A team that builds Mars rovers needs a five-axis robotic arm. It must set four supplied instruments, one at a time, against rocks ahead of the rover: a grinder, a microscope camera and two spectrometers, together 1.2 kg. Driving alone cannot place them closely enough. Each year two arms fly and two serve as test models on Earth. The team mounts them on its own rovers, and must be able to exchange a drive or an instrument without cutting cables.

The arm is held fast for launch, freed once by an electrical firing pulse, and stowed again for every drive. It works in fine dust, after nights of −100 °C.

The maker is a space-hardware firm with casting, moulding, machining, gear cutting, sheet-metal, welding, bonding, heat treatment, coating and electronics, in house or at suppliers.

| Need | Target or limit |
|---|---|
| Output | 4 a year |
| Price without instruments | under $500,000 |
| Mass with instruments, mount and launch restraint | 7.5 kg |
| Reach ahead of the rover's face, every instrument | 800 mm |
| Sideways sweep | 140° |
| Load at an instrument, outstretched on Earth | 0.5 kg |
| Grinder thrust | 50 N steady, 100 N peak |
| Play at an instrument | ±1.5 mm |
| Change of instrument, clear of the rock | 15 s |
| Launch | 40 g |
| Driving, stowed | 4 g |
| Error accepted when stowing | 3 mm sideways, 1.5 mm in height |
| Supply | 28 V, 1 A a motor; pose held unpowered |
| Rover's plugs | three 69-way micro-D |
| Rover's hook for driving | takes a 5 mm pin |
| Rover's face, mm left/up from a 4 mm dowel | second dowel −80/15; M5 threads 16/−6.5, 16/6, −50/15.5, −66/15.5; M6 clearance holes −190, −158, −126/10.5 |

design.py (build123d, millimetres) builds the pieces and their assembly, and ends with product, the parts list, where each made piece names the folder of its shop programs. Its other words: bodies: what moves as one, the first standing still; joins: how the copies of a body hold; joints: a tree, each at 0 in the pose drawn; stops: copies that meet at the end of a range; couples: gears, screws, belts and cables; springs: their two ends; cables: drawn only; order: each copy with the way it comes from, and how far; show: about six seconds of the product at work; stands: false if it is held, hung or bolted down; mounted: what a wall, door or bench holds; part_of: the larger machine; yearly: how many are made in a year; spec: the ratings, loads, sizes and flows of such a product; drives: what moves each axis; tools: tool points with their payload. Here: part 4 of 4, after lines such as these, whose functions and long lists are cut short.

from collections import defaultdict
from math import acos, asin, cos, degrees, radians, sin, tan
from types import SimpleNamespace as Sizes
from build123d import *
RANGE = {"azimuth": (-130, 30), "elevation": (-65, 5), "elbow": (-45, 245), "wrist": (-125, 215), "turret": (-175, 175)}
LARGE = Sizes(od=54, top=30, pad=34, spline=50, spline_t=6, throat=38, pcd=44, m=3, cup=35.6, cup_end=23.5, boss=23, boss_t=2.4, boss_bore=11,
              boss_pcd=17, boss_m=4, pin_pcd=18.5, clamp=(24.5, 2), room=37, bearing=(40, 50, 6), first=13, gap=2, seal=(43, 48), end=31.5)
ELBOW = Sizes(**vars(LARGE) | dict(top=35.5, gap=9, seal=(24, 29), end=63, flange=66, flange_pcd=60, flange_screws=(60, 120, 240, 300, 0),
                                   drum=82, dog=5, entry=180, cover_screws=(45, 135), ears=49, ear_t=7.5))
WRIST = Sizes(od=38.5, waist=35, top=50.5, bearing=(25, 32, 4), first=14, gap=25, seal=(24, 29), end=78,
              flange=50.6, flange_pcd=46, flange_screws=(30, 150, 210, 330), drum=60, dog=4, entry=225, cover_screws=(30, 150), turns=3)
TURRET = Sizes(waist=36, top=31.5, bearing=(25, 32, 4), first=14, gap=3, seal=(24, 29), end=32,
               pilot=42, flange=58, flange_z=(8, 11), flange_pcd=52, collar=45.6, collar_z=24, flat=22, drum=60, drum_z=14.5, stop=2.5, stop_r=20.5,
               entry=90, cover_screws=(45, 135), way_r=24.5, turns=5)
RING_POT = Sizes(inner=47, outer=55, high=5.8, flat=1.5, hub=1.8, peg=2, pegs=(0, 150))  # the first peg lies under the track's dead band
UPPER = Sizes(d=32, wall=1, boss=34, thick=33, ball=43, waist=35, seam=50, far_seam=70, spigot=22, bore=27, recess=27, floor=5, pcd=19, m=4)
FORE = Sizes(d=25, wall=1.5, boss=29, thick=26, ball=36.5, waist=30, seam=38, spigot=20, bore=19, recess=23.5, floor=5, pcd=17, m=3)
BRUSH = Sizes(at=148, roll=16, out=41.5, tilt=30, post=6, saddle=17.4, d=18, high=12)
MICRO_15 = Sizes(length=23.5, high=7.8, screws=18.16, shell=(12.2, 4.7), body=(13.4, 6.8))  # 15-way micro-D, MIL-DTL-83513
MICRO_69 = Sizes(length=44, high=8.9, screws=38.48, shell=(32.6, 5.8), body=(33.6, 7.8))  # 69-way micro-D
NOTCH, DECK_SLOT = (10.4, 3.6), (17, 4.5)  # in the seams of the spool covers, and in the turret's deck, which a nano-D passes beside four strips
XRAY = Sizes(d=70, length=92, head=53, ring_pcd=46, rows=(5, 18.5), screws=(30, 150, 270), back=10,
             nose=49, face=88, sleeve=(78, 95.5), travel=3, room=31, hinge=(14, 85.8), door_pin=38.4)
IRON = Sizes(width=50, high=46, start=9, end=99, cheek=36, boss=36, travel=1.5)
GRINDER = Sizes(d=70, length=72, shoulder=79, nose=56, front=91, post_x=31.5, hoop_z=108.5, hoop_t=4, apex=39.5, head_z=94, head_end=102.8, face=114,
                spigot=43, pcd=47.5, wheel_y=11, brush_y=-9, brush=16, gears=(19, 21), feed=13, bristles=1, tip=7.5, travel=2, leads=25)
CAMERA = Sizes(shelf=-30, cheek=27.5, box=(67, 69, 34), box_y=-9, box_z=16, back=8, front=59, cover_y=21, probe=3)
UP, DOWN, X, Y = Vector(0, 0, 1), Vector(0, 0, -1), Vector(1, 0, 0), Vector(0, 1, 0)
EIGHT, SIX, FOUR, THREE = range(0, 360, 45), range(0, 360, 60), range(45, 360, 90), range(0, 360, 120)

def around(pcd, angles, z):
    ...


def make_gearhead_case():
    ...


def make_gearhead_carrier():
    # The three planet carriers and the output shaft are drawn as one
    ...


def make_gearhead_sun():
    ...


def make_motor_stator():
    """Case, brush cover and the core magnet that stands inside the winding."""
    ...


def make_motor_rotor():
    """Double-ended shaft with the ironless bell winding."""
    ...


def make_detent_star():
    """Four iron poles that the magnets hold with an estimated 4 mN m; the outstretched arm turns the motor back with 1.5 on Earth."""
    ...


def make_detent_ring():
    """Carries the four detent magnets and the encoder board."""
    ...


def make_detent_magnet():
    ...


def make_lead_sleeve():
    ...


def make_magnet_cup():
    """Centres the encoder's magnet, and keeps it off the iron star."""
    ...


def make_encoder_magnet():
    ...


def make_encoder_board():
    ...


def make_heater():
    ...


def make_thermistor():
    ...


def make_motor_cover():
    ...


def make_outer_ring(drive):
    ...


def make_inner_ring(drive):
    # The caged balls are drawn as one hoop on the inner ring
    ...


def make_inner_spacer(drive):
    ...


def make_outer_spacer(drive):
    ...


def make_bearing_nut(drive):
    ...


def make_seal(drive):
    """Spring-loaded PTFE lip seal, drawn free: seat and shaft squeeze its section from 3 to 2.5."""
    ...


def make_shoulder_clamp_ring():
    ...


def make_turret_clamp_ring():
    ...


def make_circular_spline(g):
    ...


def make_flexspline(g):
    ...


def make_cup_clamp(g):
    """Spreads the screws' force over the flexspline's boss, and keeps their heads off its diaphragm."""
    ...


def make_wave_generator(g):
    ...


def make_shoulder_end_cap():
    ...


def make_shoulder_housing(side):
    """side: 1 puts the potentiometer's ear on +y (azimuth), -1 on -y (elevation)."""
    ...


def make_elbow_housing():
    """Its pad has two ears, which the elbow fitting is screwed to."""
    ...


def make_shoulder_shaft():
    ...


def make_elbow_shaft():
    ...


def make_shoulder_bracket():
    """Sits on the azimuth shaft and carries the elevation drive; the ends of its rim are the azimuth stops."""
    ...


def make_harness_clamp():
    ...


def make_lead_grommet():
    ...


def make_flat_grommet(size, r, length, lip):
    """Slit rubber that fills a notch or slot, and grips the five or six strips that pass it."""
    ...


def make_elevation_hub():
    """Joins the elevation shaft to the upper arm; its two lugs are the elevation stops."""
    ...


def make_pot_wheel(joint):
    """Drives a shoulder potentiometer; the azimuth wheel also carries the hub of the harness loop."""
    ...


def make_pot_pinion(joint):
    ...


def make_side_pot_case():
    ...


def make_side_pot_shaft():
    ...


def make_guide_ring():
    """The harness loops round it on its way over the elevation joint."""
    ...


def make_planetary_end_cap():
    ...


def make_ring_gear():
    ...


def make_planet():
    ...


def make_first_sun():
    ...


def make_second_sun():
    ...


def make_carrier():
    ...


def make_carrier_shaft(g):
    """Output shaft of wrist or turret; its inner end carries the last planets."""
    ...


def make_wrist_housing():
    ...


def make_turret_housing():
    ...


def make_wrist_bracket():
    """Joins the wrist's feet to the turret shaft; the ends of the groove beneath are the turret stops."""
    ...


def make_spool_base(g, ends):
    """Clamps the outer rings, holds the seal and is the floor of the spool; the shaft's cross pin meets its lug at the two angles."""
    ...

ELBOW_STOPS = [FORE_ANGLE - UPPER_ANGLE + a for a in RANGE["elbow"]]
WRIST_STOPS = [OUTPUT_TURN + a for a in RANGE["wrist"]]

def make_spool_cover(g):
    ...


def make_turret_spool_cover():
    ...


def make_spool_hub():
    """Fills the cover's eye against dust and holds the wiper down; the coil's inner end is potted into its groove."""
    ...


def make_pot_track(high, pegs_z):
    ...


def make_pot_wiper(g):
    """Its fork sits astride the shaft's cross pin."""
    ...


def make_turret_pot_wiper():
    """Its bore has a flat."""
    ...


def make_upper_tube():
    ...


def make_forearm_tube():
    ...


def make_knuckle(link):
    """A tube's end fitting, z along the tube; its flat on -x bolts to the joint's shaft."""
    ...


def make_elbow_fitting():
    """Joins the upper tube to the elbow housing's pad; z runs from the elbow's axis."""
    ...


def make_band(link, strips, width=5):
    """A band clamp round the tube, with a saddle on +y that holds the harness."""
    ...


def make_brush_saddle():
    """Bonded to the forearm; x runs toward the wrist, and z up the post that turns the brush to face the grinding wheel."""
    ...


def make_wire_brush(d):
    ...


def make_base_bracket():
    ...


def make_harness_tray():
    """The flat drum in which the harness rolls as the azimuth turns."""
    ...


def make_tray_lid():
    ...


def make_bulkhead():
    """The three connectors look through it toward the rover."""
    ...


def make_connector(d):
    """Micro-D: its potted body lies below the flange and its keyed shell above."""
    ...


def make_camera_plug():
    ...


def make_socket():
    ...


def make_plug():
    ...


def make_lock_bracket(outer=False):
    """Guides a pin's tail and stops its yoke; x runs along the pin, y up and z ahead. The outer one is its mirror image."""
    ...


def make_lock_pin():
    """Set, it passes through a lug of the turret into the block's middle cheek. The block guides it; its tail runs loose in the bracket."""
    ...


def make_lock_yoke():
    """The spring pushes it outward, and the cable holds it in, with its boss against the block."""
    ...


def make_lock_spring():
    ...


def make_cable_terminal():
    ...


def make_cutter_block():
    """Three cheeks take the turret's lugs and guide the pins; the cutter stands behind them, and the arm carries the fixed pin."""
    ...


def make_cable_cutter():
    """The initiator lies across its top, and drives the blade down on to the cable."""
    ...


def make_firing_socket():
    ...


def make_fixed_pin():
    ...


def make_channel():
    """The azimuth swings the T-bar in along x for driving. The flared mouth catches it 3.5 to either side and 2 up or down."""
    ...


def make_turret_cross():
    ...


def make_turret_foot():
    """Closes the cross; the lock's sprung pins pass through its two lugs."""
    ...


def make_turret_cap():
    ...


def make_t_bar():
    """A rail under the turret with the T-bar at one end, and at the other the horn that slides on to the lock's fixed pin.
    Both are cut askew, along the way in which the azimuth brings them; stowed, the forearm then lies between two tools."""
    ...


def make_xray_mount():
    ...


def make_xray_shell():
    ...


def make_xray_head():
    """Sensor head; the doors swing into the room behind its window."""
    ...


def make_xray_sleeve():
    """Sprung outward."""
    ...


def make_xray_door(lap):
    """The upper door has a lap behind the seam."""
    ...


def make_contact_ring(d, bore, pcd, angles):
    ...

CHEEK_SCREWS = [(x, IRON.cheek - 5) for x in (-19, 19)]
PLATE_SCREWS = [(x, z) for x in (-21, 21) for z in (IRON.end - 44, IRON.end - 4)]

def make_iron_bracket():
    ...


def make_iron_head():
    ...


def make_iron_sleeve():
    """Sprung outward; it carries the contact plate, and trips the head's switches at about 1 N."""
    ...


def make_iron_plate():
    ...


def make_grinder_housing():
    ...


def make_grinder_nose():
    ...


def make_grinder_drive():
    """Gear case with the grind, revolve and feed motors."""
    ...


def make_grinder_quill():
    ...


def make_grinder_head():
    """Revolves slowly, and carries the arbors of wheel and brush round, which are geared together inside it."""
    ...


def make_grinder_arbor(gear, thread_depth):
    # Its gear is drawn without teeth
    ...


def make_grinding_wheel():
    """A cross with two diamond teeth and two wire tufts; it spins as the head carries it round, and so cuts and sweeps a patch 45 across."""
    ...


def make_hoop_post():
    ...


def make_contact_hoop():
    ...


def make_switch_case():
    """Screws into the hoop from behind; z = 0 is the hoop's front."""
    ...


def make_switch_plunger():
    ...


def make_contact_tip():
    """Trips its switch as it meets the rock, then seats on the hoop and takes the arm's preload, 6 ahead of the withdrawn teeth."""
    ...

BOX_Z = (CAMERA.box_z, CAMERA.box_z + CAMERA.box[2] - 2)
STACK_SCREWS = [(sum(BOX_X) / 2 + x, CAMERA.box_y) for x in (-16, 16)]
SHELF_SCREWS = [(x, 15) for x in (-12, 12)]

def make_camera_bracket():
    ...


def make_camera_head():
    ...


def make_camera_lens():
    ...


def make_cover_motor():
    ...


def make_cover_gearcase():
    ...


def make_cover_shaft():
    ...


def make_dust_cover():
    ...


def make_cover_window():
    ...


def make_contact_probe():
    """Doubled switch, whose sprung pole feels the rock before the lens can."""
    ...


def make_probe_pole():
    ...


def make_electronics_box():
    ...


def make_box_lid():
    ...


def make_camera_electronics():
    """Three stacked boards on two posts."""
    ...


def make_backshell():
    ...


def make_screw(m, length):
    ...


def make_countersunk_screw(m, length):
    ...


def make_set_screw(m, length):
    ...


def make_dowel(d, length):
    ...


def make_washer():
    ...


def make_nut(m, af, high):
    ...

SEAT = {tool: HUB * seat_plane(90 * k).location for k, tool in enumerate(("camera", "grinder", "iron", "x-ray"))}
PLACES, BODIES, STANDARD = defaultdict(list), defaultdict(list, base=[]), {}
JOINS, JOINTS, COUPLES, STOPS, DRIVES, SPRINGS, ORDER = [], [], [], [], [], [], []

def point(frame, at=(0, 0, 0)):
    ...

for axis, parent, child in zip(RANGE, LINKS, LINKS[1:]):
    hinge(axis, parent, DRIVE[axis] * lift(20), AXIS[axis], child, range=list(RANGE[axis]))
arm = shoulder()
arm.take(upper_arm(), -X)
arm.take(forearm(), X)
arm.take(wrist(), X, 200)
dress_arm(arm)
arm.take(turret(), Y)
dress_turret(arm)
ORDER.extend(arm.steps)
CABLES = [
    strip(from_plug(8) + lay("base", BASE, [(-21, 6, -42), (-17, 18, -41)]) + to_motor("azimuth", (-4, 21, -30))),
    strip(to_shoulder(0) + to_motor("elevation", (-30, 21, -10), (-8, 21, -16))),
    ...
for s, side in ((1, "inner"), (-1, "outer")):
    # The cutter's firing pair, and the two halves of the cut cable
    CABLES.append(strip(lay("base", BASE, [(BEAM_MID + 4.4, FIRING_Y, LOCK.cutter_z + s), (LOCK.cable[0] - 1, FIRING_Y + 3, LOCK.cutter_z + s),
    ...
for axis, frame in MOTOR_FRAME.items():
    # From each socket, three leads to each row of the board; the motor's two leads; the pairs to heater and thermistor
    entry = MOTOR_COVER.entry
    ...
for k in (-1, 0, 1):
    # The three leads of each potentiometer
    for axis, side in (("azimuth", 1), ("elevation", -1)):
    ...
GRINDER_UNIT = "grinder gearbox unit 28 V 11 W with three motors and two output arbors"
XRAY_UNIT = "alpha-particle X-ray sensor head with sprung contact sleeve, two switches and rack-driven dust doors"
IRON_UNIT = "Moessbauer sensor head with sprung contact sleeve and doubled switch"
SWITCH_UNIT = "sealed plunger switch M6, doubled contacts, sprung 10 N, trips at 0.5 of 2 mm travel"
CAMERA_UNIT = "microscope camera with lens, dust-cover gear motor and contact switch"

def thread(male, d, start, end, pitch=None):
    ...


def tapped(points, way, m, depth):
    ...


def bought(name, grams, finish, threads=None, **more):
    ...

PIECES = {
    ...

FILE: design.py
    "Cleaning brush": bought("steel wire cup brush 18, M4 stud", 5, "steel", [thread(True, 4, -4.3, 0)]),
    "X-ray head": bought(XRAY_UNIT, 198, "aluminium", tapped(around(XRAY.d - 2.1, XRAY.screws, XRAY.rows[1]), None, 2, 4.9)),
    "X-ray sleeve": bought(XRAY_UNIT, 20, "aluminium", tapped(around(XRAY.ring_pcd, SIX, XRAY.sleeve[1]), UP, 2, 4.2)),
    "Upper X-ray door": bought(XRAY_UNIT, 1, "#b9a16a paint"),
    "Lower X-ray door": bought(XRAY_UNIT, 1, "#b9a16a paint"),
    "Iron spectrometer sleeve": bought(IRON_UNIT, 10, "aluminium", tapped(around(29, THREE, IRON.end + 3), UP, 2, 5)),
    "Iron spectrometer head": bought(IRON_UNIT, 360, "#6e2228 paint",
                                     [t for s in (-1, 1) for spots, m, depth in ((CHEEK_SCREWS, 2.5, 6), (PLATE_SCREWS, 2, 5))
                                      for t in tapped([(x, s * IRON.high / 2, z) for x, z in spots], Y * s, m, depth)]),
    "Grinder drive": bought(GRINDER_UNIT, 400, "#555555 paint", tapped(around(GRINDER.pcd, SIX, GRINDER.front - 3), UP, 2, 5)),
    "Grinder quill": bought(GRINDER_UNIT, 10, "aluminium"),
    "Grinder head": bought(GRINDER_UNIT, 19, "#8c8c8c paint"),
    "Grinder arbor": bought(GRINDER_UNIT, 6, "steel", tapped([(0, 0, GRINDER.head_end + 0.2)], UP, 4, 7.2)),
    "Brush arbor": bought(GRINDER_UNIT, 6, "steel", tapped([(0, 0, GRINDER.head_end + 0.2)], UP, 4, 5.5)),
    "Grinding wheel": bought("diamond grinding bit 23 with wire tufts, M4 stud", 9, "steel", [thread(True, 4, -6, 0)]),
    "Grinder brush": bought("steel wire cup brush 16, M4 stud", 4, "steel", [thread(True, 4, -4.3, 0)]),
    "Contact switch": bought(SWITCH_UNIT, 3, "stainless steel", [thread(True, 6, -GRINDER.hoop_t, 0)]),
    "Switch plunger": bought(SWITCH_UNIT, 1, "stainless steel", [thread(True, 3, GRINDER.travel, GRINDER.travel + 3)]),
    "Camera head": bought(CAMERA_UNIT, 60, "#dedede paint", tapped([(x, CAMERA.shelf, z) for x, z in SHELF_SCREWS], -Y, 3, 6)),
    "Camera lens": bought(CAMERA_UNIT, 22, "#8c8c8c paint"),
    "Cover motor": bought(CAMERA_UNIT, 10, "#7a5a3c paint"),
    "Cover gearcase": bought(CAMERA_UNIT, 16, "#b4c0f0 paint"),
    "Cover shaft": bought(CAMERA_UNIT, 1, "steel"),
    "Contact probe": bought(CAMERA_UNIT, 3.5, "#d06060 paint"),
    "Probe pole": bought(CAMERA_UNIT, 0.5, "#d06060 paint"),
    "Cover window": bought("polyimide window 14 x 1.4", 0.3, "#8fd0b0 plastic"),
    "Camera electronics": bought("camera electronics module", 45, "dark green plastic", tapped([(*at, BOX_Z[0] + 2) for at in STACK_SCREWS], DOWN, 2.5, 6)),
    "Backshell": bought("potted micro-D test plug", 7, "#6e1414 plastic"),
    "Motor grommet": bought("cable grommet, 3 mm hole", 0.02, "grey rubber", material="silicone"),
    "Deck grommet": bought("split grommet for flat cable, 17 x 4.5 slot, 7 long", 0.5, "grey rubber", material="silicone"),
    "Spool grommet": bought("split grommet for flat cable, 10.4 x 3.6 notch", 0.1, "grey rubber", material="silicone"),
    "Lead sleeve": bought("insulating sleeve 1.7 x 0.9", 0.02, "grey rubber", material="silicone"),
    "Washer": {"bought": "ISO7089 M2"},
    "Lock nut": {"bought": "ISO4032 M3", "finish": "stainless steel"},
    "Potentiometer nut": {"bought": "ISO4035 M6x0.75"},
    **{piece: {"bought": standard, "finish": "stainless steel"} for piece, standard in STANDARD.items()},
}
for piece, entry in PIECES.items():
    if "bought" not in entry:
        entry["folder"] = piece.lower().replace(" ", "_").replace("-", "_")


def copies(piece, shape):
    return [place * shape for place in PLACES[piece]]


if __name__ == "__main__":
    assembly = Compound(children=[
        *copies("Base bracket", make_base_bracket()),  # Base bracket
        *copies("Harness tray", make_harness_tray()),  # Harness tray
        *copies("Tray lid", make_tray_lid()),  # Tray lid
        *copies("Bulkhead", make_bulkhead()),  # Bulkhead
        *copies("Lock bracket", make_lock_bracket()),  # Lock bracket
        *copies("Outer lock bracket", make_lock_bracket(outer=True)),  # Outer lock bracket
        *copies("Lock yoke", make_lock_yoke()),  # Lock yoke
        *copies("Lock pin", make_lock_pin()),  # Lock pin
        *copies("Lock spring", make_lock_spring()),  # Lock spring
        *copies("Cutter block", make_cutter_block()),  # Cutter block
        *copies("Fixed pin", make_fixed_pin()),  # Fixed pin
        *copies("T-bar channel", make_channel()),  # T-bar channel
        *copies("Azimuth housing", make_shoulder_housing(1)),  # Azimuth housing
        *copies("Elevation housing", make_shoulder_housing(-1)),  # Elevation housing
        *copies("Shoulder shaft", make_shoulder_shaft()),  # Shoulder shaft
        *copies("Shoulder inner spacer", make_inner_spacer(LARGE)),  # Shoulder inner spacer
        *copies("Shoulder outer spacer", make_outer_spacer(LARGE)),  # Shoulder outer spacer
        *copies("Shoulder bearing nut", make_bearing_nut(LARGE)),  # Shoulder bearing nut
        *copies("Shoulder clamp ring", make_shoulder_clamp_ring()),  # Shoulder clamp ring
        *copies("Shoulder end cap", make_shoulder_end_cap()),  # Shoulder end cap
        *copies("Cup clamp", make_cup_clamp(LARGE)),  # Cup clamp
        *copies("Shoulder bracket", make_shoulder_bracket()),  # Shoulder bracket
        *copies("Harness clamp", make_harness_clamp()),  # Harness clamp
        *copies("Elevation hub", make_elevation_hub()),  # Elevation hub
        *copies("Guide ring", make_guide_ring()),  # Guide ring
        *copies("Azimuth pot wheel", make_pot_wheel("azimuth")),  # Azimuth pot wheel
        *copies("Elevation pot wheel", make_pot_wheel("elevation")),  # Elevation pot wheel
        *copies("Azimuth pot pinion", make_pot_pinion("azimuth")),  # Azimuth pot pinion
        *copies("Elevation pot pinion", make_pot_pinion("elevation")),  # Elevation pot pinion
        *copies("Shoulder fitting", make_knuckle(UPPER)),  # Shoulder fitting
        *copies("Upper tube", make_upper_tube()),  # Upper tube
        *copies("Elbow fitting", make_elbow_fitting()),  # Elbow fitting
        *copies("Elbow housing", make_elbow_housing()),  # Elbow housing
        *copies("Elbow shaft", make_elbow_shaft()),  # Elbow shaft
        *copies("Elbow inner spacer", make_inner_spacer(ELBOW)),  # Elbow inner spacer
        *copies("Elbow outer spacer", make_outer_spacer(ELBOW)),  # Elbow outer spacer
        *copies("Elbow spool base", make_spool_base(ELBOW, ELBOW_STOPS)),  # Elbow spool base
        *copies("Elbow spool cover", make_spool_cover(ELBOW)),  # Elbow spool cover
        *copies("Spool hub", make_spool_hub()),  # Spool hub
        *copies("Forearm fitting", make_knuckle(FORE)),  # Forearm fitting
        *copies("Forearm tube", make_forearm_tube()),  # Forearm tube
        *copies("Brush saddle", make_brush_saddle()),  # Brush saddle
        *copies("Wrist housing", make_wrist_housing()),  # Wrist housing
        *copies("Wrist shaft", make_carrier_shaft(WRIST)),  # Wrist shaft
        *copies("Wrist inner spacer", make_inner_spacer(WRIST)),  # Wrist inner spacer
        *copies("Wrist outer spacer", make_outer_spacer(WRIST)),  # Wrist outer spacer
        *copies("Wrist spool base", make_spool_base(WRIST, WRIST_STOPS)),  # Wrist spool base
        *copies("Wrist spool cover", make_spool_cover(WRIST)),  # Wrist spool cover
        *copies("Wrist bracket", make_wrist_bracket()),  # Wrist bracket
        *copies("Small bearing nut", make_bearing_nut(WRIST)),  # Small bearing nut
        *copies("Ring gear", make_ring_gear()),  # Ring gear
        *copies("Planet", make_planet()),  # Planet
        *copies("First sun", make_first_sun()),  # First sun
        *copies("Second sun", make_second_sun()),  # Second sun
        *copies("Carrier", make_carrier()),  # Carrier
        *copies("Planetary end cap", make_planetary_end_cap()),  # Planetary end cap
        *copies("Turret housing", make_turret_housing()),  # Turret housing
        *copies("Turret shaft", make_carrier_shaft(TURRET)),  # Turret shaft
        *copies("Turret inner spacer", make_inner_spacer(TURRET)),  # Turret inner spacer
        *copies("Turret outer spacer", make_outer_spacer(TURRET)),  # Turret outer spacer
        *copies("Turret clamp ring", make_turret_clamp_ring()),  # Turret clamp ring
        *copies("Turret spool cover", make_turret_spool_cover()),  # Turret spool cover
        *copies("Turret cross", make_turret_cross()),  # Turret cross
        *copies("Turret foot", make_turret_foot()),  # Turret foot
        *copies("Turret cap", make_turret_cap()),  # Turret cap
        *copies("T-bar", make_t_bar()),  # T-bar
        *copies("Motor cover", make_motor_cover()),  # Motor cover
        *copies("Detent ring", make_detent_ring()),  # Detent ring
        *copies("Detent star", make_detent_star()),  # Detent star
        *copies("Magnet cup", make_magnet_cup()),  # Magnet cup
        *copies("Encoder board", make_encoder_board()),  # Encoder board
        *copies("X-ray mount", make_xray_mount()),  # X-ray mount
        *copies("X-ray shell", make_xray_shell()),  # X-ray shell
        *copies("X-ray contact ring", make_contact_ring(XRAY.head + 3, 39, XRAY.ring_pcd, SIX)),  # X-ray contact ring
        *copies("Spectrometer bracket", make_iron_bracket()),  # Spectrometer bracket
        *copies("Spectrometer plate", make_iron_plate()),  # Spectrometer plate
        *copies("Spectrometer contact plate", make_contact_ring(42, 15, 29, THREE)),  # Spectrometer contact plate
        *copies("Grinder housing", make_grinder_housing()),  # Grinder housing
        *copies("Grinder nose", make_grinder_nose()),  # Grinder nose
        *copies("Hoop post", make_hoop_post()),  # Hoop post
        *copies("Contact hoop", make_contact_hoop()),  # Contact hoop
        *copies("Contact tip", make_contact_tip()),  # Contact tip
        *copies("Camera bracket", make_camera_bracket()),  # Camera bracket
        *copies("Electronics box", make_electronics_box()),  # Electronics box
        *copies("Box lid", make_box_lid()),  # Box lid
        *copies("Dust cover", make_dust_cover()),  # Dust cover
        *copies("Gearhead case", make_gearhead_case()),  # Gearhead case
        *copies("Gearhead carrier", make_gearhead_carrier()),  # Gearhead carrier
        *copies("Gearhead sun", make_gearhead_sun()),  # Gearhead sun
        *copies("Motor stator", make_motor_stator()),  # Motor stator
        *copies("Motor rotor", make_motor_rotor()),  # Motor rotor
        *copies("Detent magnet", make_detent_magnet()),  # Detent magnet
        *copies("Encoder magnet", make_encoder_magnet()),  # Encoder magnet
        *copies("Heater", make_heater()),  # Heater
        *copies("Thermistor", make_thermistor()),  # Thermistor
        *copies("Shoulder circular spline", make_circular_spline(LARGE)),  # Shoulder circular spline
        *copies("Shoulder flexspline", make_flexspline(LARGE)),  # Shoulder flexspline
        *copies("Shoulder wave generator", make_wave_generator(LARGE)),  # Shoulder wave generator
        *copies("Shoulder inner ring", make_inner_ring(LARGE)),  # Shoulder inner ring
        *copies("Shoulder outer ring", make_outer_ring(LARGE)),  # Shoulder outer ring
        *copies("Small inner ring", make_inner_ring(WRIST)),  # Small inner ring
        *copies("Small outer ring", make_outer_ring(WRIST)),  # Small outer ring
        *copies("Shoulder seal", make_seal(LARGE)),  # Shoulder seal
        *copies("Neck seal", make_seal(ELBOW)),  # Neck seal
        *copies("Potentiometer case", make_side_pot_case()),  # Potentiometer case
        *copies("Potentiometer shaft", make_side_pot_shaft()),  # Potentiometer shaft
        *copies("Ring pot track", make_pot_track(RING_POT.high, -2)),  # Ring pot track
        *copies("Elbow pot wiper", make_pot_wiper(ELBOW)),  # Elbow pot wiper
        *copies("Wrist pot wiper", make_pot_wiper(WRIST)),  # Wrist pot wiper
        *copies("Turret pot track", make_pot_track(RING_POT.flat, RING_POT.flat)),  # Turret pot track
        *copies("Turret pot wiper", make_turret_pot_wiper()),  # Turret pot wiper
        *copies("Base connector", make_connector(MICRO_69)),  # Base connector

        *copies("Connector", make_connector(MICRO_15)),  # Connector
        *copies("Camera plug", make_camera_plug()),  # Camera plug
        *copies("Socket", make_socket()),  # Socket
        *copies("Plug", make_plug()),  # Plug
        *copies("Firing socket", make_firing_socket()),  # Firing socket
        *copies("Cable cutter", make_cable_cutter()),  # Cable cutter
        *copies("Cable terminal", make_cable_terminal()),  # Cable terminal
        *copies("Upper band", make_band(UPPER, 7)),  # Upper band
        *copies("Forearm band", make_band(FORE, 6)),  # Forearm band
        *copies("Forearm collar", make_band(FORE, 6, 16)),  # Forearm collar
        *copies("Cleaning brush", make_wire_brush(BRUSH.d)),  # Cleaning brush
        *copies("X-ray head", make_xray_head()),  # X-ray head
        *copies("X-ray sleeve", make_xray_sleeve()),  # X-ray sleeve
        *copies("Upper X-ray door", make_xray_door(0.8)),  # Upper X-ray door
        *copies("Lower X-ray door", make_xray_door(0)),  # Lower X-ray door
        *copies("Iron spectrometer head", make_iron_head()),  # Iron spectrometer head
        *copies("Iron spectrometer sleeve", make_iron_sleeve()),  # Iron spectrometer sleeve
        *copies("Grinder drive", make_grinder_drive()),  # Grinder drive
        *copies("Grinder quill", make_grinder_quill()),  # Grinder quill
        *copies("Grinder head", make_grinder_head()),  # Grinder head
        *copies("Grinder arbor", make_grinder_arbor(GRINDER.gears[0], 7.2)),  # Grinder arbor
        *copies("Brush arbor", make_grinder_arbor(GRINDER.gears[1], 5.5)),  # Brush arbor
        *copies("Grinding wheel", make_grinding_wheel()),  # Grinding wheel
        *copies("Grinder brush", make_wire_brush(GRINDER.brush)),  # Grinder brush
        *copies("Contact switch", make_switch_case()),  # Contact switch
        *copies("Switch plunger", make_switch_plunger()),  # Switch plunger
        *copies("Camera head", make_camera_head()),  # Camera head
        *copies("Camera lens", make_camera_lens()),  # Camera lens
        *copies("Cover motor", make_cover_motor()),  # Cover motor
        *copies("Cover gearcase", make_cover_gearcase()),  # Cover gearcase
        *copies("Cover shaft", make_cover_shaft()),  # Cover shaft
        *copies("Contact probe", make_contact_probe()),  # Contact probe
        *copies("Probe pole", make_probe_pole()),  # Probe pole
        *copies("Cover window", make_cover_window()),  # Cover window
        *copies("Camera electronics", make_camera_electronics()),  # Camera electronics
        *copies("Backshell", make_backshell()),  # Backshell
        *copies("Motor grommet", make_lead_grommet()),  # Motor grommet
        *copies("Deck grommet", make_flat_grommet(DECK_SLOT, 1.6, 7, 0.7)),  # Deck grommet
        *copies("Spool grommet", make_flat_grommet(NOTCH, 0, 1.6, 0)),  # Spool grommet
        *copies("Lead sleeve", make_lead_sleeve()),  # Lead sleeve
        *copies("Washer", make_washer()),  # Washer
        *copies("Potentiometer nut", make_nut(6, 10, 3)),  # Potentiometer nut
        *copies("Lock nut", make_nut(3, 5.5, 2.4)),  # Lock nut
        *copies("Countersunk screw M2x6", make_countersunk_screw(2, 6)),  # Countersunk screw M2x6
        *copies("Countersunk screw M2.5x8", make_countersunk_screw(2.5, 8)),  # Countersunk screw M2.5x8
        *copies("Countersunk screw M3x8", make_countersunk_screw(3, 8)),  # Countersunk screw M3x8
        *copies("Dowel 2x6", make_dowel(2, 6)),  # Dowel 2x6
        *copies("Dowel 3x25", make_dowel(3, 25)),  # Dowel 3x25
        *copies("Dowel 3x32", make_dowel(3, 32)),  # Dowel 3x32
        *copies("Dowel 5x50", make_dowel(5, 50)),  # Dowel 5x50
        *copies("Hardened pin 2.5x10", make_dowel(2.5, 10)),  # Hardened pin 2.5x10
        *copies("Hardened pin 3x8", make_dowel(3, 8)),  # Hardened pin 3x8
        *copies("Hardened pin 3x10", make_dowel(3, 10)),  # Hardened pin 3x10
        *copies("Hardened pin 3x12", make_dowel(3, 12)),  # Hardened pin 3x12
        *copies("Hardened pin 4x12", make_dowel(4, 12)),  # Hardened pin 4x12
        *copies("Hardened pin 4x30", make_dowel(4, 30)),  # Hardened pin 4x30
        *copies("Hardened pin 5x18", make_dowel(5, 18)),  # Hardened pin 5x18
        *copies("Hardened pin 5x30", make_dowel(5, 30)),  # Hardened pin 5x30
        *copies("Screw M1.6x6", make_screw(1.6, 6)),  # Screw M1.6x6
        *copies("Screw M1.6x14", make_screw(1.6, 14)),  # Screw M1.6x14
        *copies("Screw M2x4", make_screw(2, 4)),  # Screw M2x4
        *copies("Screw M2x5", make_screw(2, 5)),  # Screw M2x5
        *copies("Screw M2x6", make_screw(2, 6)),  # Screw M2x6
        *copies("Screw M2x8", make_screw(2, 8)),  # Screw M2x8
        *copies("Screw M2x10", make_screw(2, 10)),  # Screw M2x10
        *copies("Screw M2.5x6", make_screw(2.5, 6)),  # Screw M2.5x6
        *copies("Screw M2.5x8", make_screw(2.5, 8)),  # Screw M2.5x8
        *copies("Screw M2.5x25", make_screw(2.5, 25)),  # Screw M2.5x25
        *copies("Screw M3x6", make_screw(3, 6)),  # Screw M3x6
        *copies("Screw M3x8", make_screw(3, 8)),  # Screw M3x8
        *copies("Screw M3x10", make_screw(3, 10)),  # Screw M3x10
        *copies("Screw M3x12", make_screw(3, 12)),  # Screw M3x12
        *copies("Screw M3x14", make_screw(3, 14)),  # Screw M3x14
        *copies("Screw M4x8", make_screw(4, 8)),  # Screw M4x8
        *copies("Screw M4x10", make_screw(4, 10)),  # Screw M4x10
        *copies("Screw M4x12", make_screw(4, 12)),  # Screw M4x12
        *copies("Set screw M2x3", make_set_screw(2, 3)),  # Set screw M2x3
        *copies("Set screw M3x5", make_set_screw(3, 5)),  # Set screw M3x5
    ])

product = {
    "name": "Mars Exploration Rover instrument arm",
    "yearly": 4,  # two flight arms and the test models
    "part_of": "Mars rover",
    "stands": False,
    "mounted": ["Base bracket-1"],
    "pieces": PIECES,
    "bodies": dict(BODIES),
    "joins": JOINS,
    # Poses, as azimuth, elevation, elbow, wrist and turret:
    #   locked for launch at -97.91, -47.84, 244.45, 163.39, 147.91; the cutter frees the sprung pins, and the azimuth draws the horn off the fixed pin
    #   stowed for driving at -113.11, -53.74, 238.74, 175, -4.51; the azimuth swings the T-bar into its channel
    #   the grinding wheel meets the cleaning brush at wrist 164.6 and turret 8, with revolve -90 and feed 12
    "joints": JOINTS,
    "stops": STOPS,
    "couples": COUPLES,
    "springs": SPRINGS,
    # 8 mN m x 8137 x 0.45 gives 29 N m at shoulder and elbow, x 1528 x 0.55 gives 6.7 at wrist and turret. Speeds are without load.
    # On Mars, weight and payload ask 13 N m of the elevation and 7 of the elbow; grinding with 50 N asks up to 23 of the elbow and 6 of the wrist, and 100 N up to 45 and 12.
    # The peaks are the drivers' current limits: 0.325 A at shoulder and elbow, 0.38 at the wrist, 0.28 at the turret, at 38 mN m per A.
    # Each limit starts its working load against the 4 mN m detent; with the detent's help a stall puts at most 60 N m on gears that bear 70.
    # The grinder's figures are estimates.
    # The arm's brakes are magnetic detents, and that of the grinder's feed is its screw
    "drives": DRIVES,
    "tools": [{"on": "Turret cross-1", "at": point(SEAT["grinder"], UP * GRINDER.face), "payload_kg": 0.5}],
    # Supply: the rails come from the rover through three 69-way micro-D, three strips of 23 traces to each; drivers, relays and computer are in its warm box.
    #   28 V motor rail, 0.9 A a motor if its limit fails: one H-bridge channel each, and a relay that shorts the idle winding; the detents hold without power.
    #   28 V heater rail, 0.15 A a heater, behind the rover's thermostat. 5 V sensor rail, 0.1 A. 28 V and 7 V tool rails, 1 A on doubled contacts.
    #   28 V pyro bus, one 5 A pulse through the firing socket and a pair of its own to the cable cutter.
    #   Each joint's strip ends in a 25-way plug on its motor cover. The socket's leads go to the encoder board (motor pair, 5 V, ground, A, B), the heater (2),
    #   the potentiometer (excitation, wiper, return) and the thermistor (2); the turret's potentiometer stands on the wrist, and is wired to its socket.
    #   Each tool's strip ends in a plug too, and carries its supply, motors, data and contact switches; the grinder's needs the most traces, 20.
    #   There is no stop button: a contact switch or the current limit cuts the drivers.
    "cables": CABLES,
    "order": ORDER,
    "show": [
        {"move": {"azimuth": -60, "elevation": 3, "elbow": 25, "wrist": -28}, "seconds": 1.0},
        {"move": {"azimuth": 25, "elevation": 0, "elbow": 12, "wrist": -12}, "seconds": 1.1},
        {"move": {"elevation": -14, "elbow": 40, "wrist": -26, "upper tip": GRINDER.travel, "lower tip": GRINDER.travel}, "seconds": 0.6},
        {"move": {"grind": 2160, "revolve": 360, "feed": 11}, "seconds": 0.9, "steady": True},
        {"move": {"elevation": 0, "elbow": 12, "wrist": -12, "turret": 90, "feed": 0, "upper tip": 0, "lower tip": 0, "dust cover": -100}, "seconds": 0.9},
        {"move": {"elevation": -14, "elbow": 40, "wrist": -26, "probe": CAMERA.probe}, "seconds": 0.6},
        {"move": {"elevation": 0, "elbow": 12, "wrist": -12, "turret": 175, "probe": 0, "dust cover": 0}, "seconds": 0.8},
        {"move": {"elevation": -14, "elbow": 40, "wrist": -26, "x-ray ring": XRAY.travel}, "seconds": 0.6},
        {"move": {"azimuth": 0, "elevation": 0, "elbow": 0, "wrist": 0, "turret": 0, "x-ray ring": 0}, "seconds": 1.1},
    ],
    # The heaters only bring the drives up from the Martian night, to an estimated 20 C at the foil
    "spec": {"grams": 6400, "volts": 28, "hot": {f"Heater-{k + 1}": 20 for k in range(len(RANGE))}},
}
